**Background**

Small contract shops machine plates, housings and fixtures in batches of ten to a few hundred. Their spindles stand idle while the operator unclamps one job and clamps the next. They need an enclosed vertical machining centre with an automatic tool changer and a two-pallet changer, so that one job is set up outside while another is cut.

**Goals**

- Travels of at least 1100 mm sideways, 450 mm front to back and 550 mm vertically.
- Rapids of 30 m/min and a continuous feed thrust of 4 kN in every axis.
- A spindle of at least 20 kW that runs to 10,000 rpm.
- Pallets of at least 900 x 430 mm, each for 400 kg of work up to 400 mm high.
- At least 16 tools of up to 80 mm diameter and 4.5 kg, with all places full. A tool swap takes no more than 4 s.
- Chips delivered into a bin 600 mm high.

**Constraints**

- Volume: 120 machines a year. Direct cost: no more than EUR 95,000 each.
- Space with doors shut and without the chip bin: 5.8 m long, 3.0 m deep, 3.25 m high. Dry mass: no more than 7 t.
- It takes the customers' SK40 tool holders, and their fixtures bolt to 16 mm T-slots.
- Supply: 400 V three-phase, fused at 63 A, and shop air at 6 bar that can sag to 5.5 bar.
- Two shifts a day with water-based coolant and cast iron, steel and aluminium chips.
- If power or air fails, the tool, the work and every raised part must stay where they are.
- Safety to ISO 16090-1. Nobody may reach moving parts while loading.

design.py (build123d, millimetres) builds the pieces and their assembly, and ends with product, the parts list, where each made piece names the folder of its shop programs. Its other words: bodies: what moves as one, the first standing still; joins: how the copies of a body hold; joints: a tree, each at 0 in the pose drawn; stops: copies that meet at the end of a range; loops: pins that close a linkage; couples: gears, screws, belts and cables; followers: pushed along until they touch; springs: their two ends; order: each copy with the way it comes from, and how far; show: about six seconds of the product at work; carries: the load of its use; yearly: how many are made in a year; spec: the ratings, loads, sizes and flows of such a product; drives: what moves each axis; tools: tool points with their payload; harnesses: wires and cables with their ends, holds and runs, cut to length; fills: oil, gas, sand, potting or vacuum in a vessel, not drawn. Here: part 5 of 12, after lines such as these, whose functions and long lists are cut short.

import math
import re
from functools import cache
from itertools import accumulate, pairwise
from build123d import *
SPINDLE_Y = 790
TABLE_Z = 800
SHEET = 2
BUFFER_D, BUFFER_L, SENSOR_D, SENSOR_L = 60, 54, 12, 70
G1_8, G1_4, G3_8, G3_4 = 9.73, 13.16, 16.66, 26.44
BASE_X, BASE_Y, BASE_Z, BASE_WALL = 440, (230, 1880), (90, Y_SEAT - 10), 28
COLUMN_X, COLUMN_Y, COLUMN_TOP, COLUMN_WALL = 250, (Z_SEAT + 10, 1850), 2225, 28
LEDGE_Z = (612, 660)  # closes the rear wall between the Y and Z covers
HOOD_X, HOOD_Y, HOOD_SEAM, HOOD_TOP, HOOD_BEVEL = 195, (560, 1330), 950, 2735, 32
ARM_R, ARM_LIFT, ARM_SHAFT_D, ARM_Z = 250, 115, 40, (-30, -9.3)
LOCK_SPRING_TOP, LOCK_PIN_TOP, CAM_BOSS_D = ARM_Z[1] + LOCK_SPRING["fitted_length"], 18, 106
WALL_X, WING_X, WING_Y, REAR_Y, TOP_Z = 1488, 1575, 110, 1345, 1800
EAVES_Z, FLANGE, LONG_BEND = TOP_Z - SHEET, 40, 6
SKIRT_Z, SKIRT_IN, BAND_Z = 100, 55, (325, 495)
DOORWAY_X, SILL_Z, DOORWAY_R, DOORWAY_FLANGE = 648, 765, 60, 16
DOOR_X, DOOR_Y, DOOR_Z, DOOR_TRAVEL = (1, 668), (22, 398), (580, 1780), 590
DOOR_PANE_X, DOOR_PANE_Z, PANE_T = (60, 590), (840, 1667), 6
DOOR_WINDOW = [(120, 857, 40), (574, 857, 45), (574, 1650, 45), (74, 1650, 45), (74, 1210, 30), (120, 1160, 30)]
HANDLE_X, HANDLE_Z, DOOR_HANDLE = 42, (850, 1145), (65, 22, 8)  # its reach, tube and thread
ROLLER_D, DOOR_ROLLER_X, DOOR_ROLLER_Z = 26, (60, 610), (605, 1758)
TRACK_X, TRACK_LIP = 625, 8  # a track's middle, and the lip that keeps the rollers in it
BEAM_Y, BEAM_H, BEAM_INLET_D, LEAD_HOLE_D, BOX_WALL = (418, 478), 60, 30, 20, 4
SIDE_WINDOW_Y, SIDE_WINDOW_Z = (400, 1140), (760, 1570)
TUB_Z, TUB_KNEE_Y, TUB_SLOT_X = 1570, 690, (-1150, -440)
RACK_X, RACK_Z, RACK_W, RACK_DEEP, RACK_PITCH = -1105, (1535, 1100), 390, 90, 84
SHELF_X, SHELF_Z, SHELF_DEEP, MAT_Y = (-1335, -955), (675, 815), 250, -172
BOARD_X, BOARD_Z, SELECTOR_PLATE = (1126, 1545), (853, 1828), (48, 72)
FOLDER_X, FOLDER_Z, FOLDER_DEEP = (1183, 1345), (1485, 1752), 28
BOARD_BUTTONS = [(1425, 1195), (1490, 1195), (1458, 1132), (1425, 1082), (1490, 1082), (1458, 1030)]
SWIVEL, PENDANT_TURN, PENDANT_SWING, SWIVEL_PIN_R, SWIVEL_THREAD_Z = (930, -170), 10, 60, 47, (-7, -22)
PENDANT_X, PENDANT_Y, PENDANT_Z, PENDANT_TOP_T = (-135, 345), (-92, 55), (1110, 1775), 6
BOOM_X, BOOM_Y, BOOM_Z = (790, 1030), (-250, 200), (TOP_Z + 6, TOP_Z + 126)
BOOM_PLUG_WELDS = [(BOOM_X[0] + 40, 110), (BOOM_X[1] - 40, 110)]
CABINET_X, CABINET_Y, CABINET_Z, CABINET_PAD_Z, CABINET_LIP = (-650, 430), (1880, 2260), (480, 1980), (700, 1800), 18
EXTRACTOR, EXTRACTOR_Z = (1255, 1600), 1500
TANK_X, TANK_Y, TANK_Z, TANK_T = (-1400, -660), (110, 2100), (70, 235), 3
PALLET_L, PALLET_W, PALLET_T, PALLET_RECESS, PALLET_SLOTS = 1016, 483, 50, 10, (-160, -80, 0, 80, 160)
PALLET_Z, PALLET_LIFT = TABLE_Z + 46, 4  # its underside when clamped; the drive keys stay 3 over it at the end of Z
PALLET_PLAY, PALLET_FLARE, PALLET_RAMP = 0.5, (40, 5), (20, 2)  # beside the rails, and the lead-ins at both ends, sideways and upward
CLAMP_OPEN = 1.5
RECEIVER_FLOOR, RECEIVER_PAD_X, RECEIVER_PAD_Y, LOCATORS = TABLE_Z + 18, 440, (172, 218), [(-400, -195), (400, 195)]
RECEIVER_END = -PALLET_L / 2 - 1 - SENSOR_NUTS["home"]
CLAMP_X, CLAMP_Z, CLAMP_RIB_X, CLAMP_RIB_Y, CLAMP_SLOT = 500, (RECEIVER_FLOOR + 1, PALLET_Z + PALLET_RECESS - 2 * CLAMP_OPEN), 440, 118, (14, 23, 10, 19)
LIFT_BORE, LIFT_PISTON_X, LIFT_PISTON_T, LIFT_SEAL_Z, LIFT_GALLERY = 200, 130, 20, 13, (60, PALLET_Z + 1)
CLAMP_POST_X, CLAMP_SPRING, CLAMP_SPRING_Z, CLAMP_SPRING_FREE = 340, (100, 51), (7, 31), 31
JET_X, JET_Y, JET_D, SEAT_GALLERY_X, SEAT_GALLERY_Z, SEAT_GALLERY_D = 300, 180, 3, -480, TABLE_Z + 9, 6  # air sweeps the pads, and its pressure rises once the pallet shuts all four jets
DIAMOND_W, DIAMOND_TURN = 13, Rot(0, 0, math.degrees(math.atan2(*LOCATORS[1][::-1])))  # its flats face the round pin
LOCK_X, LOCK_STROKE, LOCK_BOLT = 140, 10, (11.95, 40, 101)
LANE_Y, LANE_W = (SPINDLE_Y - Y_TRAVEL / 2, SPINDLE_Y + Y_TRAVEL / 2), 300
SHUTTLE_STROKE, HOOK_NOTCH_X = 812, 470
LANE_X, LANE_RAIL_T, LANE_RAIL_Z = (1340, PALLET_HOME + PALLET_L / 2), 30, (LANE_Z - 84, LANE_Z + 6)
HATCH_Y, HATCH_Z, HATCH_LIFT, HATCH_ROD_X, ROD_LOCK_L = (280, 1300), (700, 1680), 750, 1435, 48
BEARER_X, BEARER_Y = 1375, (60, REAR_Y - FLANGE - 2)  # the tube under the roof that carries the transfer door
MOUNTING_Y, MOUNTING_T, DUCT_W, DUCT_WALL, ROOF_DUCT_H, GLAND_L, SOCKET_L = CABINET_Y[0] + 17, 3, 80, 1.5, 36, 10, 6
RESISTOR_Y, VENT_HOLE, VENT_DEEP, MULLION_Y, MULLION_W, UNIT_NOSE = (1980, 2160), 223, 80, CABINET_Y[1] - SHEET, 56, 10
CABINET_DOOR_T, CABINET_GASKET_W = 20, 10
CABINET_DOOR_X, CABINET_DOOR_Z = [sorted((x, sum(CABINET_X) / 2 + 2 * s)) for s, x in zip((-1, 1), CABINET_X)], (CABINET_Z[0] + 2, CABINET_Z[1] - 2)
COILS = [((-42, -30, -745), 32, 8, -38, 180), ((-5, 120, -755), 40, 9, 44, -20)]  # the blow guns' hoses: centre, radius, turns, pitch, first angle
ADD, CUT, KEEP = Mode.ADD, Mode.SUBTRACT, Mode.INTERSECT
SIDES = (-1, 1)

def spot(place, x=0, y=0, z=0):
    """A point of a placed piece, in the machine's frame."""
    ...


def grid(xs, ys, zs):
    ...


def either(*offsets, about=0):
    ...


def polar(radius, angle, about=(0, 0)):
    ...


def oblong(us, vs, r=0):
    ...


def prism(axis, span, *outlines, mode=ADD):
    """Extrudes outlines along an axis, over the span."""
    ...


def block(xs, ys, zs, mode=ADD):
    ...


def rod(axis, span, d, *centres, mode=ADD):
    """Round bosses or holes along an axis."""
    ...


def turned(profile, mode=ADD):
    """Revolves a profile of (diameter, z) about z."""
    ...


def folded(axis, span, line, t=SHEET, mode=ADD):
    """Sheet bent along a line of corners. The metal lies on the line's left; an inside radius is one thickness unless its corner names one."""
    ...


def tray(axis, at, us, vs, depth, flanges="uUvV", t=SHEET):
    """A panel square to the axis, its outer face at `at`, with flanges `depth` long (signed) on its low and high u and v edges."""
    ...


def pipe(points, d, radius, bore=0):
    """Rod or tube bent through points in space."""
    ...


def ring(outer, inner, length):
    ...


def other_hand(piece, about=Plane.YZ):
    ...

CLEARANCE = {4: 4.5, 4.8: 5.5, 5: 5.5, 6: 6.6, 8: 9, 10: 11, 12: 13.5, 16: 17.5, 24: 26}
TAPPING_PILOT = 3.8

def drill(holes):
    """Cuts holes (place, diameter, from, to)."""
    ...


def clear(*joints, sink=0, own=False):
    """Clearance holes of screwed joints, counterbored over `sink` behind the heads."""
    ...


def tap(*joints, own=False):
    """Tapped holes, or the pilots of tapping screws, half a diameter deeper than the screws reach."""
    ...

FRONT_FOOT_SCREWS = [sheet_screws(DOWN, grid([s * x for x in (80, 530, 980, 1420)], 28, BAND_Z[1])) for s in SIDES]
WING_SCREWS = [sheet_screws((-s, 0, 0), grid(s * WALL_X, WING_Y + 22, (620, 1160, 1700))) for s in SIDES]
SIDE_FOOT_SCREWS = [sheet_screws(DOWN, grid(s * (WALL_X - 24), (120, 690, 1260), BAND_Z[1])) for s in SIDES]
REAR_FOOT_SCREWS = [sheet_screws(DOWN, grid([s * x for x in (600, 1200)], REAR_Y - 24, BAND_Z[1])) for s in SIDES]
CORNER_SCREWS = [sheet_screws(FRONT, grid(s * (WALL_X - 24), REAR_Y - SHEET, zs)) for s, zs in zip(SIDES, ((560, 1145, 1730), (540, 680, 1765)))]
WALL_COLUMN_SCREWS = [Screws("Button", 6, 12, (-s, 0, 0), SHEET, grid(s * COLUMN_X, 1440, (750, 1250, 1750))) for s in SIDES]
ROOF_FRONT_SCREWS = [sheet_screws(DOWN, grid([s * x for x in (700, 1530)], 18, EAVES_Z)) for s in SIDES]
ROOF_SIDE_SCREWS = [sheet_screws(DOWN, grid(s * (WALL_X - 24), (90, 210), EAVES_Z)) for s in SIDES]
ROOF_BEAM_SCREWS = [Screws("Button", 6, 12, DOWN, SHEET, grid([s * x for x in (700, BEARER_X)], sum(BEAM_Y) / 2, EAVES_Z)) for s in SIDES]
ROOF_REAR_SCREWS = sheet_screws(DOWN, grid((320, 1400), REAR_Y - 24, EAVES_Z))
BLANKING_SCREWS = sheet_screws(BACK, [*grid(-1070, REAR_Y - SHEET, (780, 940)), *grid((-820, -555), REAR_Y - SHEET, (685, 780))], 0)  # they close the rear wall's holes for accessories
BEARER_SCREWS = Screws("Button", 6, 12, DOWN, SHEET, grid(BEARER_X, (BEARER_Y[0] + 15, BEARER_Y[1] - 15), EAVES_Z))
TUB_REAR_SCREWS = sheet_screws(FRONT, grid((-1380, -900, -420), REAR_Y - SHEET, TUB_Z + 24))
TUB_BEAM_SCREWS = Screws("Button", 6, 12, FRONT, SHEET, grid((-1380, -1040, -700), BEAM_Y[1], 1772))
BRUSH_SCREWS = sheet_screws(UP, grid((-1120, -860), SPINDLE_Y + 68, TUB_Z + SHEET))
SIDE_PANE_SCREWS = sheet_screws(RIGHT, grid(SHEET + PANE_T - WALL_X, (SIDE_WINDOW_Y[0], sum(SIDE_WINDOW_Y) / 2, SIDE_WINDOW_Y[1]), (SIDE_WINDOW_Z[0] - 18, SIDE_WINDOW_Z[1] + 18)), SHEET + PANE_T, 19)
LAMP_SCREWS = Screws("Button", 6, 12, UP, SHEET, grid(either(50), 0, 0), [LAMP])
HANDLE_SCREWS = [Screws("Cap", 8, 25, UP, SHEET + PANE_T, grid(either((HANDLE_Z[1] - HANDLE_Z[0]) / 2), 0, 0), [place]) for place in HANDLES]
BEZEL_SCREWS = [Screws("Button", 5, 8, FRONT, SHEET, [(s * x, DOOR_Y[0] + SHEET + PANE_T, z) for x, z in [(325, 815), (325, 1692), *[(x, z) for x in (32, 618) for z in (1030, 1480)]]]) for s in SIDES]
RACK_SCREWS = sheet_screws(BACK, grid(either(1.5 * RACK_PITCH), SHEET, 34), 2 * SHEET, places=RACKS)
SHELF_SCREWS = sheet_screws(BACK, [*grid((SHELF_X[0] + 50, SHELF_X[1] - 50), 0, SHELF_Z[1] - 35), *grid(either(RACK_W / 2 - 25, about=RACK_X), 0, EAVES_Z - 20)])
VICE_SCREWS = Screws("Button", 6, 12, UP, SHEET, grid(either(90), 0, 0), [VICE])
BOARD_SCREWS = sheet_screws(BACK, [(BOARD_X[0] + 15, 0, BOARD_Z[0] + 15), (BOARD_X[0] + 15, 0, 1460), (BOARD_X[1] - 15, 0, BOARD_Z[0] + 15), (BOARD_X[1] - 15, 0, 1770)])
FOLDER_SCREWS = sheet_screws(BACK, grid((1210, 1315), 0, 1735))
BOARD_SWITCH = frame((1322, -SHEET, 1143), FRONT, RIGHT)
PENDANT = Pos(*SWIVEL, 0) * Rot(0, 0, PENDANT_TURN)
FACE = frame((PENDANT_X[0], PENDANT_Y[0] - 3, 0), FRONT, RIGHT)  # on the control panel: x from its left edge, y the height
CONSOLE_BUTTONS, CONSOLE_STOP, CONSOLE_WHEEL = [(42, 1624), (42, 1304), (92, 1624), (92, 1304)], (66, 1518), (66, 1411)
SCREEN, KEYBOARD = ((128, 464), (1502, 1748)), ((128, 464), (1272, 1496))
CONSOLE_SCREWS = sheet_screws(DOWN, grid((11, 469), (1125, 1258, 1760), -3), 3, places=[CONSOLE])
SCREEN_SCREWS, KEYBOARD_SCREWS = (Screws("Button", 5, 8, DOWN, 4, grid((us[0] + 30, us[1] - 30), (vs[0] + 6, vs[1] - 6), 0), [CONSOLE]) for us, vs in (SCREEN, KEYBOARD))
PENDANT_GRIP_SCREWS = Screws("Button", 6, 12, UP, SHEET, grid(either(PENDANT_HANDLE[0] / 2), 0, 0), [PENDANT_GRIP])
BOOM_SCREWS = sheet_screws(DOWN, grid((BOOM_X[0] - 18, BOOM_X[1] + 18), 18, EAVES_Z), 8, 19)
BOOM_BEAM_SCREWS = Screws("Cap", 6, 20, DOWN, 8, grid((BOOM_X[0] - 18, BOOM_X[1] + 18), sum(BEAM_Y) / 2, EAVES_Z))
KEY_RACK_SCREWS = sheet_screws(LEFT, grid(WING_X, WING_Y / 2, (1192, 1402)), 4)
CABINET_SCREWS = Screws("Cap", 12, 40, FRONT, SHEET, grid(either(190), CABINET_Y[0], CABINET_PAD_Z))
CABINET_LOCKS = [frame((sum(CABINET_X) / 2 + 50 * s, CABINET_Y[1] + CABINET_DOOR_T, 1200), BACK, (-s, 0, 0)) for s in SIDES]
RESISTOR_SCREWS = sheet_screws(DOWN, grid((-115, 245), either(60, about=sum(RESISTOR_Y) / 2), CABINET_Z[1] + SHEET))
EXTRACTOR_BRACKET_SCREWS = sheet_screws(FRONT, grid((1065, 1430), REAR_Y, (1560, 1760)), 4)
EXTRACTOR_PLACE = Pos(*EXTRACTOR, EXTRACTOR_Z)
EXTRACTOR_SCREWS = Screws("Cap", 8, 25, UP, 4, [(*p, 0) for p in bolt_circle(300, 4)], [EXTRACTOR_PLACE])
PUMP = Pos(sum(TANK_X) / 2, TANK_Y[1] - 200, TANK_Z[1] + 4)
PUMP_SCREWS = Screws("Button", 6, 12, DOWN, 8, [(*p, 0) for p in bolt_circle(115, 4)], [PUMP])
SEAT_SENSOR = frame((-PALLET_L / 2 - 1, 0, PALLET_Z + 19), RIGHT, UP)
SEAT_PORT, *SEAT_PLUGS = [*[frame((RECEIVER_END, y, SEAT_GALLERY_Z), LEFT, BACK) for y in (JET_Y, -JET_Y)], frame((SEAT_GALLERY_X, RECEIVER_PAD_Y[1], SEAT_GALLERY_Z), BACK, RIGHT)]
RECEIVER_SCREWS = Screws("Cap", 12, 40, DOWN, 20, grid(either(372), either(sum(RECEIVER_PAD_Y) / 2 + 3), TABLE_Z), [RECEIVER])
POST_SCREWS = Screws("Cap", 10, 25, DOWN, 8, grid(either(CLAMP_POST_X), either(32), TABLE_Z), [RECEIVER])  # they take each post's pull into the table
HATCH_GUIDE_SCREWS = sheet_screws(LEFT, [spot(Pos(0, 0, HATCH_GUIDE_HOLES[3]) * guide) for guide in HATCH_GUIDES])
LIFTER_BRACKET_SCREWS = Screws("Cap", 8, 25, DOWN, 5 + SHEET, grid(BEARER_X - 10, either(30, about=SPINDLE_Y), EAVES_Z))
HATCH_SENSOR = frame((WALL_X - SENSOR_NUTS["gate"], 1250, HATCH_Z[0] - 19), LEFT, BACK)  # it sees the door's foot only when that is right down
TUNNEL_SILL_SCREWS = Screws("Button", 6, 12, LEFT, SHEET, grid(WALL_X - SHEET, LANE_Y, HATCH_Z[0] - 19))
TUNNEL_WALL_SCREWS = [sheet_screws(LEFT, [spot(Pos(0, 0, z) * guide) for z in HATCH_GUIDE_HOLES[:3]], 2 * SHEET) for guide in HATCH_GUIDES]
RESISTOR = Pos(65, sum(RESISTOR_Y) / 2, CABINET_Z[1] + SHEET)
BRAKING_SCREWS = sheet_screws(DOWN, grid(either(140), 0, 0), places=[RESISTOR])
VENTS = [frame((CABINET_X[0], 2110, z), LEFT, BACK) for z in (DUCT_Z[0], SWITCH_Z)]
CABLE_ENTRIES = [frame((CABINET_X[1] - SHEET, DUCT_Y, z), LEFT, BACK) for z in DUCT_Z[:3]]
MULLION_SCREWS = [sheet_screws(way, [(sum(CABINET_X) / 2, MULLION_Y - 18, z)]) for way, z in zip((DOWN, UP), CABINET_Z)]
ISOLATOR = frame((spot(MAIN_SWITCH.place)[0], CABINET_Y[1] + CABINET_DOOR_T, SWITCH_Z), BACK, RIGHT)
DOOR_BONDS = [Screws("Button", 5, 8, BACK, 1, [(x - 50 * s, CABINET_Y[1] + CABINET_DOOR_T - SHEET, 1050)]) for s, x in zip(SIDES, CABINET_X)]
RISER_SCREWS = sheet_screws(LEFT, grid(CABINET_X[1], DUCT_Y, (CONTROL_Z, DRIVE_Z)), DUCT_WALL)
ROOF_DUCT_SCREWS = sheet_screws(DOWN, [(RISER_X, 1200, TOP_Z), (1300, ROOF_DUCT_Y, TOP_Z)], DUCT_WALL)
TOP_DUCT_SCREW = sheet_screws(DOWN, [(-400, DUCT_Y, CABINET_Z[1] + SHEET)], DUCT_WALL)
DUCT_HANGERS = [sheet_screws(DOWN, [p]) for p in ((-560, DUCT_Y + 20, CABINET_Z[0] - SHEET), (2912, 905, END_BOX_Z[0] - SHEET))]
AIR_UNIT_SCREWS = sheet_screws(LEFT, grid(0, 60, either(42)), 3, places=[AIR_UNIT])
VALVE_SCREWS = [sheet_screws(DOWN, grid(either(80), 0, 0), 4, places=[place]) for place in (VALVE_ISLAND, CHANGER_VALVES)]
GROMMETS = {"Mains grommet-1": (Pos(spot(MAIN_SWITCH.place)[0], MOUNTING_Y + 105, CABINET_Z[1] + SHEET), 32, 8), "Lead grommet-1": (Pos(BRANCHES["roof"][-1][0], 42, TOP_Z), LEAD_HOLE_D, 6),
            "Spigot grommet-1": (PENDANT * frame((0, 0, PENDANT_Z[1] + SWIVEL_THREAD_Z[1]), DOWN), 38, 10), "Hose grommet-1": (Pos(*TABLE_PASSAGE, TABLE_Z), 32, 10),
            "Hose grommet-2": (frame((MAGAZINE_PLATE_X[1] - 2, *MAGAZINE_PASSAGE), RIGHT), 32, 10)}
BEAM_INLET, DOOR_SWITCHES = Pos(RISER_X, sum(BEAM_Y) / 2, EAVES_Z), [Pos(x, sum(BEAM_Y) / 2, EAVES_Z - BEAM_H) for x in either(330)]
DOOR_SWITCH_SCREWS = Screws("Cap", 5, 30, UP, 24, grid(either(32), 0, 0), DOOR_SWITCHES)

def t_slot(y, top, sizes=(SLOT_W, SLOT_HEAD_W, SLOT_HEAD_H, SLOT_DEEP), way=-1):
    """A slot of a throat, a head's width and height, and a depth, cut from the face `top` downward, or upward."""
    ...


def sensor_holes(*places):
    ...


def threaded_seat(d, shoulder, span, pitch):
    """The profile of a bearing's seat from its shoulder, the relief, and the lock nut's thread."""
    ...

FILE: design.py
# ---------------------------------------------------------------- walls and roof


@cache
def front_wall():
    """The right half; its wing stands out past the side wall."""
    low, high, bend, sill_end, jamb_foot = BAND_Z[1], EAVES_Z, 2 * SHEET, DOORWAY_X - DOORWAY_R, SILL_Z + DOORWAY_R
    doorway = [(DOORWAY_X + bend, high - bend), (DOORWAY_X + bend, jamb_foot), (DOORWAY_X, jamb_foot), (DOORWAY_X, SILL_Z, DOORWAY_R), (sill_end, SILL_Z), (sill_end, SILL_Z - bend), (0.5, SILL_Z - bend)]
    with BuildPart() as wall:
        prism("Y", (0, SHEET), [(0.5, low + bend), (WALL_X, low + bend), (WING_X - 15, low + 60), (WING_X - 15, high - bend), *doorway])
        folded("X", (0.5, sill_end - SHEET), [(DOORWAY_FLANGE, SILL_Z), (0, SILL_Z), (0, SILL_Z - 20)])
        folded("Z", (jamb_foot + SHEET, high - bend - SHEET), [(DOORWAY_X, DOORWAY_FLANGE), (DOORWAY_X, 0), (DOORWAY_X + 20, 0)])
        folded("Z", (low + 60, high - bend), [(WING_X - 30, 0), (WING_X, 0), (WING_X, WING_Y), (WALL_X + SHEET, WING_Y), (WALL_X + SHEET, WING_Y + FLANGE)])
        folded("X", (0.5, WALL_X), [(0, low + bend + 1), (0, low), (FLANGE, low)])
        folded("X", (DOORWAY_X + bend, WING_X - 6), [(30, high), (0, high), (0, high - 20)])
        clear(FRONT_FOOT_SCREWS[1], WING_SCREWS[1])
        tap(ROOF_FRONT_SCREWS[1])
    return wall.part


def make_front_wall_right():
    with BuildPart() as wall:
        add(front_wall())
        rod("Y", (0, SHEET), 22.5, *BOARD_BUTTONS, spot(BOARD_SWITCH)[::2], mode=CUT)
        tap(BOARD_SCREWS, FOLDER_SCREWS, BOOM_SCREWS, KEY_RACK_SCREWS)
    return wall.part


def make_front_wall_left():
    with BuildPart() as wall:
        add(other_hand(front_wall()))
        tap(RACK_SCREWS, SHELF_SCREWS)
    return wall.part


def side_wall(k):
    tray("X", SIDES[k] * WALL_X, (FLANGE + 2, REAR_Y - SHEET), (BAND_Z[1], EAVES_Z), -SIDES[k] * FLANGE, "UvV")
    clear(SIDE_FOOT_SCREWS[k])
    tap(WING_SCREWS[k], CORNER_SCREWS[k], ROOF_SIDE_SCREWS[k])


def make_side_wall_left():
    with BuildPart() as wall:
        side_wall(0)
        prism("X", (-WALL_X, 0), oblong(SIDE_WINDOW_Y, SIDE_WINDOW_Z, 15), mode=CUT)
        clear(SIDE_PANE_SCREWS, LAMP_SCREWS)
    return wall.part


def make_side_wall_right():
    with BuildPart() as wall:
        side_wall(1)
        prism("X", (0, WALL_X), oblong(HATCH_Y, HATCH_Z)[:2] + oblong(HATCH_Y, HATCH_Z, 10)[2:], oblong((HATCH_Y[0] - 24, HATCH_Y[1] + 24), (EAVES_Z - 6, TOP_Z)), mode=CUT)
        drill([(HATCH_SENSOR, CLEARANCE[SENSOR_D], -SENSOR_L, 0)])
        clear(HATCH_GUIDE_SCREWS, *TUNNEL_WALL_SCREWS, TUNNEL_SILL_SCREWS)
    return wall.part


SIDE_PANE = oblong((SIDE_WINDOW_Y[0] - 35, SIDE_WINDOW_Y[1] + 35), (SIDE_WINDOW_Z[0] - 35, SIDE_WINDOW_Z[1] + 35), 20)


def make_side_pane():
    with BuildPart() as pane:
        prism("X", (SHEET - WALL_X, SHEET + PANE_T - WALL_X), SIDE_PANE)
        clear(SIDE_PANE_SCREWS)
    return pane.part


def make_side_bezel():
    xs, (a, b), (low, high) = (SHEET + PANE_T - WALL_X, 2 * SHEET + PANE_T - WALL_X), SIDE_WINDOW_Y, SIDE_WINDOW_Z
    with BuildPart() as bezel:
        prism("X", xs, SIDE_PANE)
        prism("X", xs, [(a, low, 15), (a + 190, low), (a + 205, low + 50, 10), (b - 165, low + 50, 10), (b - 150, low), (b, low, 15), (b, high, 15), (a, high, 15)], mode=CUT)
        tap(SIDE_PANE_SCREWS)
    return bezel.part


@cache
def rear_wall():
    inner, low, bend = REAR_Y - SHEET, BAND_Z[1], 2 * SHEET
    with BuildPart() as wall:
        prism("Y", (inner, REAR_Y), [(BASE_X - 20, low + bend), (WALL_X, low + bend), (WALL_X, EAVES_Z - bend), (COLUMN_X + 6, EAVES_Z - bend), (COLUMN_X + 6, LEDGE_Z[0] + 3), (BASE_X - 20, LEDGE_Z[0] + 3)])
        folded("Z", (LEDGE_Z[1] + 5, EAVES_Z - bend), [(COLUMN_X, 1452), (COLUMN_X, inner), (COLUMN_X + 30, inner)])
        folded("X", (BASE_X + 10, WALL_X - FLANGE - 5), [(REAR_Y - FLANGE, low), (REAR_Y, low), (REAR_Y, low + 20)])
        folded("X", (COLUMN_X + 10, WALL_X - FLANGE - 5), [(REAR_Y, EAVES_Z - 20), (REAR_Y, EAVES_Z), (REAR_Y - FLANGE, EAVES_Z)])
        clear(REAR_FOOT_SCREWS[1], WALL_COLUMN_SCREWS[1])
    return wall.part


def make_rear_wall_right():
    with BuildPart() as wall:
        add(rear_wall())
        rod("Y", (REAR_Y - SHEET, REAR_Y), 146, (EXTRACTOR[0], EXTRACTOR_Z - 140), mode=CUT)
        clear(CORNER_SCREWS[1])
        tap(ROOF_REAR_SCREWS, EXTRACTOR_BRACKET_SCREWS)
    return wall.part


def make_rear_wall_left():
    with BuildPart() as wall:
        add(other_hand(rear_wall()))
        clear(CORNER_SCREWS[0], TUB_REAR_SCREWS)
        tap(BLANKING_SCREWS)
    return wall.part


ROOF_FRONT = [(DOORWAY_X, BEAM_Y[0]), (DOORWAY_X, 0), (WING_X, 0, 4), (WING_X, WING_Y, 4), (WALL_X, WING_Y)]

def make_roof_right():
    slot, (a, b) = WALL_X - 32, either(25, about=SPINDLE_Y)
    with BuildPart() as roof:
        prism("Z", (EAVES_Z, TOP_Z), [*ROOF_FRONT, (WALL_X, HATCH_Y[0] - 22), (slot, HATCH_Y[0] - 22), (slot, a), (HATCH_ROD_X - 24, a), (HATCH_ROD_X - 24, b), (slot, b), (slot, HATCH_Y[1] + 22),
                                      (WALL_X, HATCH_Y[1] + 22), (WALL_X, REAR_Y), (HOOD_X + 6, REAR_Y), (HOOD_X + 6, BEAM_Y[0])])
        clear(ROOF_FRONT_SCREWS[1], ROOF_SIDE_SCREWS[1], ROOF_BEAM_SCREWS[1], ROOF_REAR_SCREWS, BOOM_SCREWS, BOOM_BEAM_SCREWS, BEARER_SCREWS, LIFTER_BRACKET_SCREWS)
        drill([(BEAM_INLET, BEAM_INLET_D, 0, SHEET), (GROMMETS["Lead grommet-1"][0], LEAD_HOLE_D, -SHEET, 0)])
        tap(ROOF_DUCT_SCREWS)
    return roof.part


def make_roof_left():
    with BuildPart() as roof:
        prism("Z", (EAVES_Z, TOP_Z), [(-x, *rest) for x, *rest in (*ROOF_FRONT[1:], (WALL_X, BEAM_Y[1]), (DOORWAY_X, BEAM_Y[1]))])
        clear(ROOF_FRONT_SCREWS[0], ROOF_SIDE_SCREWS[0], ROOF_BEAM_SCREWS[0])
    return roof.part


def box_tube(axis, span, us, vs, wall):
    prism(axis, span, oblong(us, vs, 2 * wall))
    prism(axis, span, oblong((us[0] + wall, us[1] - wall), (vs[0] + wall, vs[1] - wall), wall), mode=CUT)


def make_roof_beam():
    with BuildPart() as beam:
        box_tube("X", (FLANGE + 3 - WALL_X, BEARER_X - BEAM_H / 2), BEAM_Y, (EAVES_Z - BEAM_H, EAVES_Z), BOX_WALL)
        drill([(BEAM_INLET, BEAM_INLET_D, -BOX_WALL, 0), *[(place, LEAD_HOLE_D, 0, BOX_WALL) for place in DOOR_SWITCHES]])  # for the leads of the switches and the lamp
        tap(*ROOF_BEAM_SCREWS, TUB_BEAM_SCREWS, BOOM_BEAM_SCREWS, DOOR_SWITCH_SCREWS)
    return beam.part


def make_roof_bearer():
    with BuildPart() as bearer:
        box_tube("Y", BEARER_Y, either(BEAM_H / 2, about=BEARER_X), (EAVES_Z - BEAM_H, EAVES_Z), BOX_WALL)
        tap(ROOF_BEAM_SCREWS[1], BEARER_SCREWS, LIFTER_BRACKET_SCREWS)
    return bearer.part


def make_changer_tub():
    with BuildPart() as tub:
        folded("X", (SHEET - WALL_X, -HOOD_X - 6), [(BEAM_Y[1], 1790), (BEAM_Y[1], 1745), (TUB_KNEE_Y, TUB_Z), (REAR_Y - SHEET, TUB_Z), (REAR_Y - SHEET, TUB_Z + FLANGE)])
        prism("Z", (TUB_Z, TOP_Z), oblong(TUB_SLOT_X, either(50, about=SPINDLE_Y), 10), oblong((-ARM_R - CAM_BOSS_D / 2 - 2, 0), either(CAM_BOSS_D / 2 + 2, about=SPINDLE_Y), 40),
              oblong((-WALL_X, FLANGE + 2 - WALL_X), (REAR_Y - 8, REAR_Y)), mode=CUT)
        prism("X", (-WALL_X, 2 * SHEET + PANE_T + 1 - WALL_X), [(589, TUB_Z), (655, TUB_Z + 80), (SIDE_WINDOW_Y[1] + 37, TUB_Z + 80), (SIDE_WINDOW_Y[1] + 37, TUB_Z)], mode=CUT)  # round the side pane
        clear(TUB_BEAM_SCREWS, BRUSH_SCREWS)
        tap(TUB_REAR_SCREWS)
    return tub.part


def make_slot_brush():
    with BuildPart() as brush:
        block((TUB_SLOT_X[0], -830), (SPINDLE_Y + 55, SPINDLE_Y + 80), (TUB_Z + SHEET, TUB_Z + 13))
        block((TUB_SLOT_X[0], -830), either(56, about=SPINDLE_Y), (TUB_Z + 3, TUB_Z + 8))
        tap(BRUSH_SCREWS)
    return brush.part


def make_work_lamp():
    with BuildPart() as lamp:
        prism("X", either(80), [(-45, 0), (70, 0), (70, 105, 6), (-70, 40, 6)])
        with Locations(Pos(0, 0, 72.5) * Rot(25, 0, 0)):
            Box(130, 110, 6, mode=CUT)
        tap(LAMP_SCREWS, own=True)
    return lamp.part


# ---------------------------------------------------------------- sliding doors


@cache
def make_door_right():
    (front, rear), (low, top) = DOOR_Y, DOOR_Z
    with BuildPart() as door:
        folded("X", (DOOR_X[0] + 2 * SHEET + 0.5, DOOR_X[1]), [(rear, top - FLANGE), (rear, top), (front + 35, top), (front, top - 35), (front, low)])
        folded("Z", (low, top - FLANGE), [(DOOR_X[0], front + FLANGE), (DOOR_X[0], front), (DOOR_X[0] + 20, front)])  # closing edge
        prism("Y", (0, 2 * front), DOOR_WINDOW, mode=CUT)
        rod("Y", (0, 2 * front), 10.5, *[(x, DOOR_ROLLER_Z[0]) for x in DOOR_ROLLER_X], mode=CUT)
        rod("Y", (rear - 10, rear), 10.5, *[(x, DOOR_ROLLER_Z[1]) for x in DOOR_ROLLER_X], mode=CUT)
        clear(HANDLE_SCREWS[1])
    return door.part


def make_door_left():
    return other_hand(make_door_right())


# Frame, pane and bezel are flat: the left door takes them turned over
DOOR_LAYERS = [[Pos(0, DOOR_Y[0] + SHEET + y, 0) * Rot(0, 0, 90 - 90 * s) for s in SIDES] for y in (PANE_T / 2, PANE_T + SHEET / 2)]
BEZEL_HOLES = [spot(p)[::2] for p in BEZEL_SCREWS[1].all]


@cache
def make_door_frame():
    ys = either(PANE_T / 2)
    with BuildPart() as plate:
        prism("Y", ys, oblong((DOOR_X[0] + 5, DOOR_X[1] - 2), (DOOR_Z[0] + 3, DOOR_Z[1] - 45), 5))
        prism("Y", ys, oblong(DOOR_PANE_X, DOOR_PANE_Z, 30), oblong((90, 580), (635, 790), 20), mode=CUT)
        rod("Y", ys, 10, *[(x, DOOR_ROLLER_Z[0]) for x in DOOR_ROLLER_X], mode=CUT)
        rod("Y", ys, CLEARANCE[8], *[(HANDLE_X, z) for z in HANDLE_Z], mode=CUT)
        rod("Y", ys, 5, *BEZEL_HOLES, mode=CUT)
    return plate.part


@cache
def make_door_pane():
    with BuildPart() as pane:
        prism("Y", either(PANE_T / 2), oblong((DOOR_PANE_X[0] + 0.4, DOOR_PANE_X[1] - 0.4), (DOOR_PANE_Z[0] + 0.4, DOOR_PANE_Z[1] - 0.4), 30))
    return pane.part


@cache
def make_door_bezel():
    ys = either(SHEET / 2)
    with BuildPart() as bezel:
        prism("Y", ys, oblong((16, 634), (800, 1707), 10))
        prism("Y", ys, DOOR_WINDOW, mode=CUT)
        rod("Y", ys, 18, *[(HANDLE_X, z) for z in HANDLE_Z], mode=CUT)
        rod("Y", ys, CLEARANCE[5], *BEZEL_HOLES, mode=CUT)
    return bezel.part


@cache
def make_door_top_bar():
    half = (DOOR_ROLLER_X[1] - DOOR_ROLLER_X[0]) / 2
    with BuildPart() as bar:
        block(either(half + 45), (-8, 0), either(15))
        rod("Y", (-8, 0), 10, *[(x, 0) for x in either(half)], mode=CUT)
    return bar.part


@cache
def make_bow_handle(span, reach, d, thread):
    with BuildPart() as handle:
        pipe([(-span / 2, 0, 0), (-span / 2, 0, reach), (span / 2, 0, reach), (span / 2, 0, 0)], d, 0.6 * reach)
        rod("Z", (0, 2.75 * thread), thread, *[(x, 0) for x in either(span / 2)], mode=CUT)
    return handle.part


@cache
def make_track_roller():
    with BuildPart() as roller:
        turned([(0, -16), (10, -16), (10, 0), (14, 0), (14, 4), (ROLLER_D - 2, 4), (ROLLER_D, 5), (ROLLER_D, 15), (ROLLER_D - 2, 16), (0, 16)])
    return roller.part


@cache
def make_door_track():  # a half-open door is lifted in through two gaps in its top
    lips, low, high = DOOR_Y[0] - SHEET - 0.8, -ROLLER_D / 2 - SHEET, ROLLER_D / 2 + SHEET + 0.3
    with BuildPart() as track:
        folded("X", either(TRACK_X - 5), [(lips - 5, high), (0, high), (0, low), (lips, low), (lips, low + TRACK_LIP)])
        prism("Y", (0, lips), *[oblong(either(15, about=x - sum(DOOR_ROLLER_X) / 2), (high - 3 * SHEET, high)) for x in DOOR_ROLLER_X], mode=CUT)
    return track.part


@cache
def make_door_stop():
    with BuildPart() as stop:
        Box(20, 12, ROLLER_D)
    return stop.part


# ---------------------------------------------------------------- fittings on the front wall


@cache
def make_tool_rack():  # SK40 holders hang by their flanges in its notches
    with BuildPart() as rack:
        folded("X", either(RACK_W / 2), [(-RACK_DEEP, 36), (-RACK_DEEP, 12), (0, 12), (0, 48)])
        prism("Z", (0, 40), *[oblong(either(23, about=x), (-RACK_DEEP - 30, -22), 22.9) for x in either(RACK_PITCH / 2, 1.5 * RACK_PITCH)], mode=CUT)
        clear(RACK_SCREWS, own=True)
    return rack.part


def make_shelf():  # its back runs up to the wall's top edge, and carries both racks
    (low, high), (left, right) = SHELF_Z, either(RACK_W / 2 + 5, about=RACK_X)
    with BuildPart() as shelf:
        folded("X", SHELF_X, [(-SHELF_DEEP, low + 22), (-SHELF_DEEP, low), (0, low), (0, high)])
        prism("Y", (-SHEET, 0), [(SHELF_X[0], high), (SHELF_X[1], high), (right, high + 50), (right, EAVES_Z - 4, 5), (left, EAVES_Z - 4, 5), (left, high + 50)])
        clear(SHELF_SCREWS, RACK_SCREWS)
    return shelf.part


def make_shelf_top():
    with BuildPart() as top:
        prism("Z", (SHELF_Z[1] - SHEET, SHELF_Z[1]), oblong(SHELF_X, (-SHELF_DEEP, -SHEET), 2))
        clear(VICE_SCREWS)
    return top.part


@cache
def make_shelf_cheek():
    low, high = SHELF_Z
    with BuildPart() as cheek:
        prism("X", either(SHEET / 2), [(-SHELF_DEEP, low), (0, low, 4), (0, high, 4), (-SHELF_DEEP, high), (-SHELF_DEEP, high - 10), (-50, (low + high) / 2 + 10, 12), (-SHELF_DEEP, low + 22)])
    return cheek.part


@cache
def make_shelf_mat():
    with BuildPart() as mat:
        prism("Z", (0, 3), oblong(either(185), either(72), 5))
    return mat.part


def make_tool_vice():
    with BuildPart() as vice:
        prism("Z", (0, 16), oblong(either(110), either(25), 8))
        rod("Z", (0, 50), 26, (-45, 0))
        rod("Z", (0, 36), 46, (20, 0))
        rod("Z", (16, 36), 26, (20, 0), mode=CUT)
        tap(VICE_SCREWS, own=True)
    return vice.part


def make_button_board():
    with BuildPart() as board:
        prism("Y", (-SHEET, 0), [(BOARD_X[0], BOARD_Z[0], 5), (BOARD_X[1], BOARD_Z[0], 5), (BOARD_X[1], BOARD_Z[1], 5), (1350, BOARD_Z[1], 5), (1350, 1480), (BOARD_X[0], 1480, 5)])
        rod("Y", (-SHEET, 0), 22.5, *BOARD_BUTTONS, spot(BOARD_SWITCH)[::2], mode=CUT)
        clear(BOARD_SCREWS)
    return board.part


def make_document_holder():
    with BuildPart() as holder:
        folded("X", FOLDER_X, [(-FOLDER_DEEP, FOLDER_Z[1] - 37), (-FOLDER_DEEP, FOLDER_Z[0]), (-SHEET, FOLDER_Z[0])])
    return holder.part


def make_document_back():
    with BuildPart() as back:
        prism("Y", (-SHEET, 0), oblong(FOLDER_X, FOLDER_Z, 2))
        clear(FOLDER_SCREWS)
    return back.part


def make_key_rack():
    with BuildPart() as rack:
        prism("X", (WING_X, WING_X + 4), oblong(either(24, about=WING_Y / 2), (1180, 1414), 8))
        prism("X", (WING_X, WING_X + 26), *[oblong(either(24, about=WING_Y / 2), either(13, about=z), 8) for z in range(1225, 1400, 48)])
        clear(KEY_RACK_SCREWS)
    return rack.part


@cache
def make_panel_device(*head):  # 22 device: its threaded body, and the head's profile
    with BuildPart() as device:
        turned([(0, -30), (22, -30), (22, 0), (head[0][0], 0), *head, (0, head[-1][1])])
    return device.part


def make_push_button():
    return make_panel_device((29, 8), (22, 8), (22, 12))


def make_emergency_stop():
    return make_panel_device((30, 14), (22, 14), (22, 22), (40, 22), (40, 32), (28, 39))


def make_handwheel():
    with BuildPart() as wheel:
        add(make_panel_device((78, 6), (64, 6), (60, 26)))
        rod("Z", (26, 44), 10, (14, 14))
    return wheel.part


@cache
def make_rotary_switch(wide, high):
    with BuildPart() as switch:
        add(make_panel_device((40, 16)))
        prism("Z", (0, 8), oblong(either(wide / 2), either(high / 2), 4))
        block(either(5), either(22), (0, 30))
    return switch.part


@cache
def make_panel_nut():
    return ring(29, 22, 6)


# ---------------------------------------------------------------- pendant


def make_boom_plate():
    with BuildPart() as plate:
        prism("Z", (TOP_Z, BOOM_Z[0]), oblong((BOOM_X[0] - 35, BOOM_X[1] + 35), (0, BEAM_Y[1]), 8))
        clear(BOOM_SCREWS, BOOM_BEAM_SCREWS)
    return plate.part


def make_boom():
    with BuildPart() as boom:
        box_tube("Y", BOOM_Y, BOOM_X, BOOM_Z, BOX_WALL)
        prism("X", BOOM_X, [(BOOM_Y[1], BOOM_Z[0]), (BOOM_Y[1], BOOM_Z[1]), (BOOM_Y[1] - 120, BOOM_Z[1])], mode=CUT)
        rod("Z", BOOM_Z, 60, SWIVEL, mode=CUT)
        rod("Z", BOOM_Z, 7, *BOOM_PLUG_WELDS, mode=CUT)
        rod("Z", (BOOM_Z[1] - 4, BOOM_Z[1]), 84, SWIVEL, mode=CUT)
        with BuildSketch(Plane.XY.offset(BOOM_Z[0])):  # the stop pin's slot
            SlotArc(Edge.make_three_point_arc(*[polar(SWIVEL_PIN_R, PENDANT_TURN - k * PENDANT_SWING / 2, SWIVEL) for k in range(3)]), 8.3)
        extrude(amount=4, mode=CUT)
    return boom.part


def make_boom_cap():
    with BuildPart() as cap:
        prism("Y", (BOOM_Y[0] - SHEET, BOOM_Y[0]), oblong(BOOM_X, BOOM_Z, 8))
    return cap.part


def make_swivel_spigot():  # hollow for the cables; z = 0 on the pendant's top
    neck = BOOM_Z[0] + 4 - PENDANT_Z[1]
    with BuildPart() as spigot:
        turned([(38, -22), *threaded_seat(50, 0, SWIVEL_THREAD_Z, 1.5)[::-1], (59.9, 0), (59.9, neck), (80, neck), (80, neck + 8), (38, neck + 8)])
    return spigot.part


def make_swivel_collar():
    zs = (0, BOOM_Z[0] - PENDANT_Z[1])
    with BuildPart() as collar:
        turned(oblong((60, 110), zs))
        rod("Z", zs, 8.2, (SWIVEL_PIN_R, 0), mode=CUT)
    return collar.part


def make_pendant_case():
    (left, right), (front, rear) = PENDANT_X, PENDANT_Y
    with BuildPart() as case:
        folded("Z", (PENDANT_Z[0], PENDANT_Z[1] - PENDANT_TOP_T), [(right - 22, front), (right, front), (right, rear), (left, rear), (left, front), (left + 22, front)])
        drill([(FACE * hole, TAPPING_PILOT, 0, SHEET) for hole in CONSOLE_SCREWS.own])
    return case.part


def make_pendant_top():
    zs = (PENDANT_Z[1] - PENDANT_TOP_T, PENDANT_Z[1])
    with BuildPart() as top:
        prism("Z", zs, oblong(PENDANT_X, PENDANT_Y, 4))
        rod("Z", zs, 50.5, mode=CUT)
        rod("Z", zs, 8, (SWIVEL_PIN_R, 0), mode=CUT)
    return top.part


def make_pendant_floor():
    lip, z = PENDANT_Y[0] - 40, PENDANT_Z[0]
    with BuildPart() as floor:
        folded("X", PENDANT_X, [(PENDANT_Y[1], z), (lip, z), (lip, z - 24)])
        drill([(PENDANT.inverse() * hole, CLEARANCE[6], -SHEET, 0) for hole in PENDANT_GRIP_SCREWS.all])
    return floor.part


def make_console():
    with BuildPart() as panel:
        prism("Z", (-3, 0), oblong((0, PENDANT_X[1] - PENDANT_X[0]), PENDANT_Z, 6))
        prism("Z", (-3, 0), oblong((26, 454), (1126, 1246), 8), *[oblong((us[0] + 12, us[1] - 12), (vs[0] + 12, vs[1] - 12), 2) for us, vs in (SCREEN, KEYBOARD)], mode=CUT)
        rod("Z", (-3, 0), 22.5, *CONSOLE_BUTTONS, CONSOLE_STOP, CONSOLE_WHEEL, mode=CUT)
        clear(CONSOLE_SCREWS, own=True)
        tap(SCREEN_SCREWS, KEYBOARD_SCREWS, own=True)
    return panel.part


def panel_unit(us, vs, deep, joint):
    prism("Z", (0, 4), oblong(us, vs, 4))
    block((us[0] + 14, us[1] - 14), (vs[0] + 14, vs[1] - 14), (-deep, 0))
    clear(joint, own=True)


def make_screen():
    with BuildPart() as screen:
        panel_unit(*SCREEN, 40, SCREEN_SCREWS)
        block(either(152, about=sum(SCREEN[0]) / 2), either(110, about=sum(SCREEN[1]) / 2), (2.5, 4), CUT)
    return screen.part


def make_keyboard():
    (left, _), (low, _) = KEYBOARD
    pads = [(10, 178, 4, 2), (10, 98, 4, 4), (10, 20, 4, 4), (112, 178, 4, 2), (122, 108, 3, 3), (208, 106, 6, 6), (112, 20, 6, 4), (248, 20, 4, 4)]  # corner, columns, rows
    with BuildPart() as keyboard:
        panel_unit(*KEYBOARD, 20, KEYBOARD_SCREWS)
        prism("Z", (4, 6), *[oblong((left + u + 20 * i, left + u + 20 * i + 17), (low + v + 17 * j, low + v + 17 * j + 14)) for u, v, columns, rows in pads for i in range(columns) for j in range(rows)])
    return keyboard.part


@cache
def make_gun_hook():
    with BuildPart() as hook:
        for d, ys in ((16, (-3, 0)), (6, (-30, 0)), (10, (-33, -30))):
            rod("Y", ys, d)
    return hook.part


@cache
def make_blow_gun():
    with BuildPart() as gun:
        rod("Y", (-18, -12), 22, (0, -3))
        prism("Y", (-26, -4), [(-12, -150, 4), (12, -150, 4), (14, -55), (46, -62, 3), (48, -50, 3), (12, -11, 6), (-16, -11, 10)])
        rod("Y", (-26, -4), 12, (0, -3), mode=CUT)
        rod("Z", (-150, -138), 10, (0, -15), mode=CUT)
    return gun.part


def coiled_hose(lead, centre, radius, turns, pitch, start):
    """A hose from the gun's port through the points of `lead` into a coil."""
    coil = [(*polar(radius * math.sqrt(2), start + 45 * k, centre), centre[2] + pitch * k / 8) for k in range(1, 8 * turns, 2)]
    with BuildPart() as hose:
        pipe([(0, -15, -138), (0, -15, -180), *lead, *coil, (*polar(radius, start, centre), centre[2] + pitch * turns)], 10, radius - 1)
    return hose.part


def make_pendant_air_hose():
    return coiled_hose([(-30, -15, -260), (-42, -15, -400), (-42, -15, -560), (-46, -15, -660), (-68, -8, -715)], *COILS[0])


def make_changer_air_hose():
    return coiled_hose([(-6, -15, -300), (-10, -15, -480), (-10, -12, -640), (-5, 10, -735), (8, 50, -765)], *COILS[1])


# ---------------------------------------------------------------- cabinet, mist extractor, coolant tank


def make_cabinet():
    (left, right), (front, rear) = CABINET_X, CABINET_Y
    with BuildPart() as cabinet:
        folded("Z", CABINET_Z, [(left + CABINET_LIP, rear), (left, rear), (left, front), (right, front), (right, rear), (right - CABINET_LIP, rear)])
        for places, hole in ((VENTS, VENT_HOLE), (CABLE_ENTRIES, DUCT_W - 6)):
            for x, y, z in map(spot, places):
                prism("X", either(5, about=x), oblong(either(hole / 2, about=y), either(hole / 2, about=z), 3), mode=CUT)
        clear(CABINET_SCREWS)
        tap(RISER_SCREWS, AIR_UNIT_SCREWS, VALVE_SCREWS[0])
    return cabinet.part


def cabinet_end(z, side):
    """Floor or roof, with a lip behind each door for its gasket."""
    (front, rear), outer, middle = CABINET_Y, z + side * SHEET, sum(CABINET_X) / 2
    prism("Z", (z, outer), oblong(CABINET_X, CABINET_Y, 4))
    left, right = CABINET_X[0] + CABINET_LIP, CABINET_X[1] - CABINET_LIP
    block((left - SHEET, right + SHEET), (rear - 2 * SHEET - 0.5, rear), (z, outer), CUT)
    for span in ((left, middle - MULLION_W / 2), (middle + MULLION_W / 2, right)):
        folded("X", span, [(rear, z - side * (CABINET_LIP + 4)), (rear, outer), (front + 20, outer)][::side])


def make_cabinet_roof():
    with BuildPart() as roof:
        cabinet_end(CABINET_Z[1], 1)
        drill([(place, d, -SHEET, 0) for place, d, _ in (GROMMETS["Mains grommet-1"], (RESISTOR, 25, 0))])
        tap(RESISTOR_SCREWS, BRAKING_SCREWS, TOP_DUCT_SCREW, MULLION_SCREWS[1])
    return roof.part


def make_cabinet_floor():
    with BuildPart() as floor:
        cabinet_end(CABINET_Z[0], -1)
        clear(DUCT_HANGERS[0])
        tap(MULLION_SCREWS[0])
    return floor.part


def cabinet_door(k, *devices):
    tray("Y", CABINET_Y[1] + CABINET_DOOR_T, CABINET_DOOR_X[k], CABINET_DOOR_Z, -CABINET_DOOR_T)
    drill([(place, 22.5, -SHEET, 0) for place in (CABINET_LOCKS[k], *devices)])
    tap(DOOR_BONDS[k])


@cache
def make_cabinet_gasket():  # as the shut door squeezes it
    (wide, high), w = ((b - a) / 2 - 2 * SHEET for a, b in (CABINET_DOOR_X[0], CABINET_DOOR_Z)), CABINET_GASKET_W
    with BuildPart() as gasket:
        prism("Y", (0, CABINET_DOOR_T - SHEET), oblong(either(wide), either(high), w + 2))
        prism("Y", (0, CABINET_DOOR_T), oblong(either(wide - w), either(high - w), 2), mode=CUT)
    return gasket.part


def make_cabinet_door_left():
    with BuildPart() as door:
        cabinet_door(0, ISOLATOR)
    return door.part


def make_cabinet_door_right():
    with BuildPart() as door:
        cabinet_door(1)
    return door.part


@cache
def make_hinge_pin_half():
    with BuildPart() as half:
        turned([(0, -40), (8, -40), (13.8, -33), (13.8, 0), (8, 0), (8, 24), (0, 24)])
        block((0, 9), either(3.5), (-33, 0))
    return half.part


@cache
def make_hinge_socket_half():
    with BuildPart() as half:
        turned([(8.1, 0), (13.8, 0), (13.8, 33), (8, 40), (0, 40), (0, 25), (8.1, 25)])
        block((5, 7), either(3.5), (0, 33))
    return half.part


@cache
def make_cabinet_leaf():
    with BuildPart() as leaf:
        block((4, 7), (-24, -6), either(40))
        for s in SIDES:
            rod("Z", (s * 15.1, s * 40), 14)
            block((4, 7), (-6, 0), (s * 15.1, s * 40))
        rod("Z", either(40), 8)
    return leaf.part


@cache
def make_door_leaf():
    with BuildPart() as leaf:
        block((4, 7), (6, 16), either(40))
        block((4, 7), (0, 6), either(15))
        turned(oblong((8.1, 14), either(15)))
    return leaf.part


def make_resistor_cover():
    low = CABINET_Z[1] + SHEET
    with BuildPart() as cover:
        folded("Y", RESISTOR_Y, [(-130, low), (-98, low), (-98, 2248), (228, 2248), (228, low), (260, low)])
        prism("X", (-110, 240), *[oblong((RESISTOR_Y[0] + 20, RESISTOR_Y[1] - 20), (z, z + 14), 6) for z in range(2020, 2230, 32)], mode=CUT)
        clear(RESISTOR_SCREWS)
    return cover.part


def make_extractor_bracket():
    t, xs = 4, (1040, 1455)
    with BuildPart() as bracket:
        folded("X", xs, [(REAR_Y, 1790), (REAR_Y, EXTRACTOR_Z - t), (EXTRACTOR[1] + 160, EXTRACTOR_Z - t)], t)
        folded("X", (xs[0], 1170), [(REAR_Y + 80, 2070), (REAR_Y, 2070), (REAR_Y, 1780)], t)
        prism("Y", (REAR_Y, REAR_Y + t), [(1058, 1915, 3), (1140, 2045, 3), (1058, 2045, 3)], [(1062, 1870, 3), (1152, 1870, 3), (1152, 2010, 3)], mode=CUT)
        rod("Z", (EXTRACTOR_Z - t, EXTRACTOR_Z), 146, EXTRACTOR, mode=CUT)
        clear(EXTRACTOR_BRACKET_SCREWS, EXTRACTOR_SCREWS)
    return bracket.part


def make_extractor_duct():
    with BuildPart() as duct:
        pipe([(*EXTRACTOR, EXTRACTOR_Z - 4), (*EXTRACTOR, EXTRACTOR_Z - 140), (EXTRACTOR[0], REAR_Y, EXTRACTOR_Z - 140)], 150, 120, 147)
    return duct.part


def make_mist_extractor():
    with BuildPart() as unit:
        turned([(146, 0), (340, 0), (340, 500), (356, 506), (356, 530), (364, 536), (364, 655), (0, 655), (0, 60), (146, 60)])
        with Locations((0, 0, 520)), PolarLocations(182, 4, 20):
            Box(20, 26, 90)  # the case's clips
        sockets("Mist extractor-1", EXTRACTOR_PLACE)
        tap(EXTRACTOR_SCREWS, own=True)
    return unit.part


def make_after_filter():
    with BuildPart() as cartridge:
        turned([(364, 635), (388, 635), (388, 675), (378, 675), (378, 895), (388, 895), (388, 910), (0, 910), (0, 655), (364, 655)])
    return cartridge.part


def make_coolant_tank():
    with BuildPart() as tank:
        folded("Y", TANK_Y, [(TANK_X[0], TANK_Z[1]), (TANK_X[0], TANK_Z[0]), (TANK_X[1], TANK_Z[0]), (TANK_X[1], TANK_Z[1])], TANK_T)
    return tank.part


@cache
def make_tank_end():
    with BuildPart() as end:
        prism("Y", either(1.5), oblong(either((TANK_X[1] - TANK_X[0]) / 2), TANK_Z, 3))
    return end.part


def make_tank_lid():
    with BuildPart() as lid:
        prism("Z", (-4, 0), oblong(either((TANK_X[1] - TANK_X[0]) / 2), (-480, 203), 4))
        rod("Z", (-4, 0), 100, mode=CUT)
        tap(PUMP_SCREWS, own=True)
    return lid.part


@cache
def make_castor_bar():
    half = (TANK_X[1] - TANK_X[0]) / 2 - 70
    with BuildPart() as bar:
        block(either(half + 40), either(20), (0, 12))
        rod("Z", (0, 12), 10, *[(x, 0) for x in either(half)], mode=CUT)
    return bar.part


@cache
def make_castor():
    with BuildPart() as castor:
        turned([(0, -8), (42, -8), (42, -3), (20, 0), (10, 0), (10, 11), (0, 11)])
        prism("X", either(16), [(-14, -8), (14, -8), (22, -42, 6), (2, -42, 6)])
        rod("X", either(12), 45, (12, -35.5))
    return castor.part


def make_coolant_pump():
    with BuildPart() as pump:
        turned([(0, -155), (96, -155), (96, -115), (50, -105), (50, 0), (130, 0), (130, 8), (80, 8), (80, 50), (110, 56), (110, 160), (96, 170), (0, 170)])
        rod("X", (0, 70), 36, (0, 30))
        sockets("Coolant pump-1", PUMP)
        clear(PUMP_SCREWS, own=True)
    return pump.part


# ---------------------------------------------------------------- pallet changer


PALLET_OUTLINE = oblong(either(PALLET_L / 2), either(PALLET_W / 2), 6)
PALLET_RUNS = [*[t_slot(y, PALLET_T) for y in PALLET_SLOTS], oblong(either(LANE_W / 2 + PALLET_PLAY), (0, PALLET_RECESS)), *[t_slot(y, PALLET_RECESS, CLAMP_SLOT, 1) for y in either(CLAMP_RIB_Y)]]
HOOK_RECESSES = [oblong(either(8, about=HOOK_NOTCH_X - x), either(56, about=s * PALLET_W / 2), 6) for s in SIDES for x in (0, SHUTTLE_STROKE)]
HOOK_RECESS_DEEP = 30
PALLET_FLARES = [[(s * (PALLET_L / 2 + (k - 1) * PALLET_FLARE[0]), side * (LANE_W / 2 + PALLET_PLAY + k * PALLET_FLARE[1])) for k, side in ((-1, -1), (2, -1), (2, 1), (-1, 1))] for s in SIDES]
PALLET_RAMPS = [[(s * (PALLET_L / 2 + x * PALLET_RAMP[0]), z * PALLET_RAMP[1]) for x, z in ((-2, -1), (1, -1), (1, 2))] for s in SIDES]


@cache
def make_pallet():
    with BuildPart() as pallet:
        prism("Z", (0, PALLET_T), PALLET_OUTLINE)
        prism("X", either(PALLET_L / 2), *PALLET_RUNS, mode=CUT)
        prism("Z", (0, PALLET_RECESS), *PALLET_FLARES, mode=CUT)
        prism("Y", either(PALLET_W / 2), *PALLET_RAMPS, mode=CUT)
        prism("Z", (0, HOOK_RECESS_DEEP), *HOOK_RECESSES, mode=CUT)
        rod("Z", (PALLET_T - 8, PALLET_T), 20, *[(x, y) for x in (-260, -200, 260, 320) for y in either(120, 205)], mode=CUT)  # seats for a fixture's bushes
        rod("Z", (0, 12), 28, *LOCATORS, mode=CUT)
        rod("Z", (PALLET_RECESS, PALLET_RECESS + 7.5), 12.5, *[(LOCK_X, y) for y in either((LANE_W - LANE_RAIL_T) / 2)], mode=CUT)  # for the lanes' locks
    return pallet.part


def make_locating_pin(diamond):
    with BuildPart() as pin:
        turned([(0, -20), (11, -20), (12.02, -18.5), (12.02, 0), (19.98, 0), (19.98, 2.5), (18, 3.5), (0, 3.5)])
        if diamond:
            with Locations(DIAMOND_TURN):
                Box(DIAMOND_W, 20, 40, mode=KEEP)
    return pin.part


@cache
def make_locating_bush():
    return ring(28.02, 20, 12)


RECEIVER_PADS = [oblong(either(RECEIVER_PAD_X), [s * y for y in RECEIVER_PAD_Y], 10) for s in SIDES]
RECEIVER_STOP = oblong((RECEIVER_END, -PALLET_L / 2), either(40))


@cache
def receiver_casting():
    with BuildPart() as receiver:
        prism("Z", (TABLE_Z, RECEIVER_FLOOR), oblong((RECEIVER_END, CLAMP_X), either(RECEIVER_PAD_Y[1]), 20))
        prism("Z", (TABLE_Z, PALLET_Z), *RECEIVER_PADS)
        prism("Z", (TABLE_Z, PALLET_Z + 32), RECEIVER_STOP)
    return receiver.part

def make_receiver():
    with BuildPart() as receiver:
        add(receiver_casting())
        rod("Z", (TABLE_Z, RECEIVER_FLOOR), 30, *[(x, 0) for x in either(LIFT_PISTON_X)], mode=CUT)
        rod("Z", (TABLE_Z, RECEIVER_FLOOR), 20, *[(x, 0) for x in either(CLAMP_POST_X)], mode=CUT)  # the posts' threads also take eye bolts
        rod("Z", (TABLE_Z, PALLET_Z), 12, *LOCATORS, mode=CUT)
        sensor_holes(SEAT_SENSOR)
        clear(RECEIVER_SCREWS, POST_SCREWS, sink=30, own=True)
        rod("X", (RECEIVER_END, JET_X + 10), SEAT_GALLERY_D, *[(y, SEAT_GALLERY_Z) for y in either(JET_Y)], mode=CUT)
        rod("Y", (-JET_Y - 10, RECEIVER_PAD_Y[1]), SEAT_GALLERY_D, (SEAT_GALLERY_X, SEAT_GALLERY_Z), mode=CUT)
        rod("Z", (SEAT_GALLERY_Z, PALLET_Z), JET_D, *[p[:2] for p in grid(either(JET_X), either(JET_Y), 0)], mode=CUT)
        drill([(place, G1_8, -14, 0) for place in (SEAT_PORT, *SEAT_PLUGS)])  # G1/8 ports
    return receiver.part


CLAMP_RIBS = [t_slot(y, CLAMP_Z[1], (*[size - 2 * CLAMP_OPEN for size in CLAMP_SLOT[:3]], CLAMP_SLOT[3]), 1) for y in either(CLAMP_RIB_Y)]
RIB_PLANS = [oblong(either(CLAMP_RIB_X), either(CLAMP_SLOT[1] / 2, about=y), 11) for y in either(CLAMP_RIB_Y)]  # their round noses begin behind the first rollers
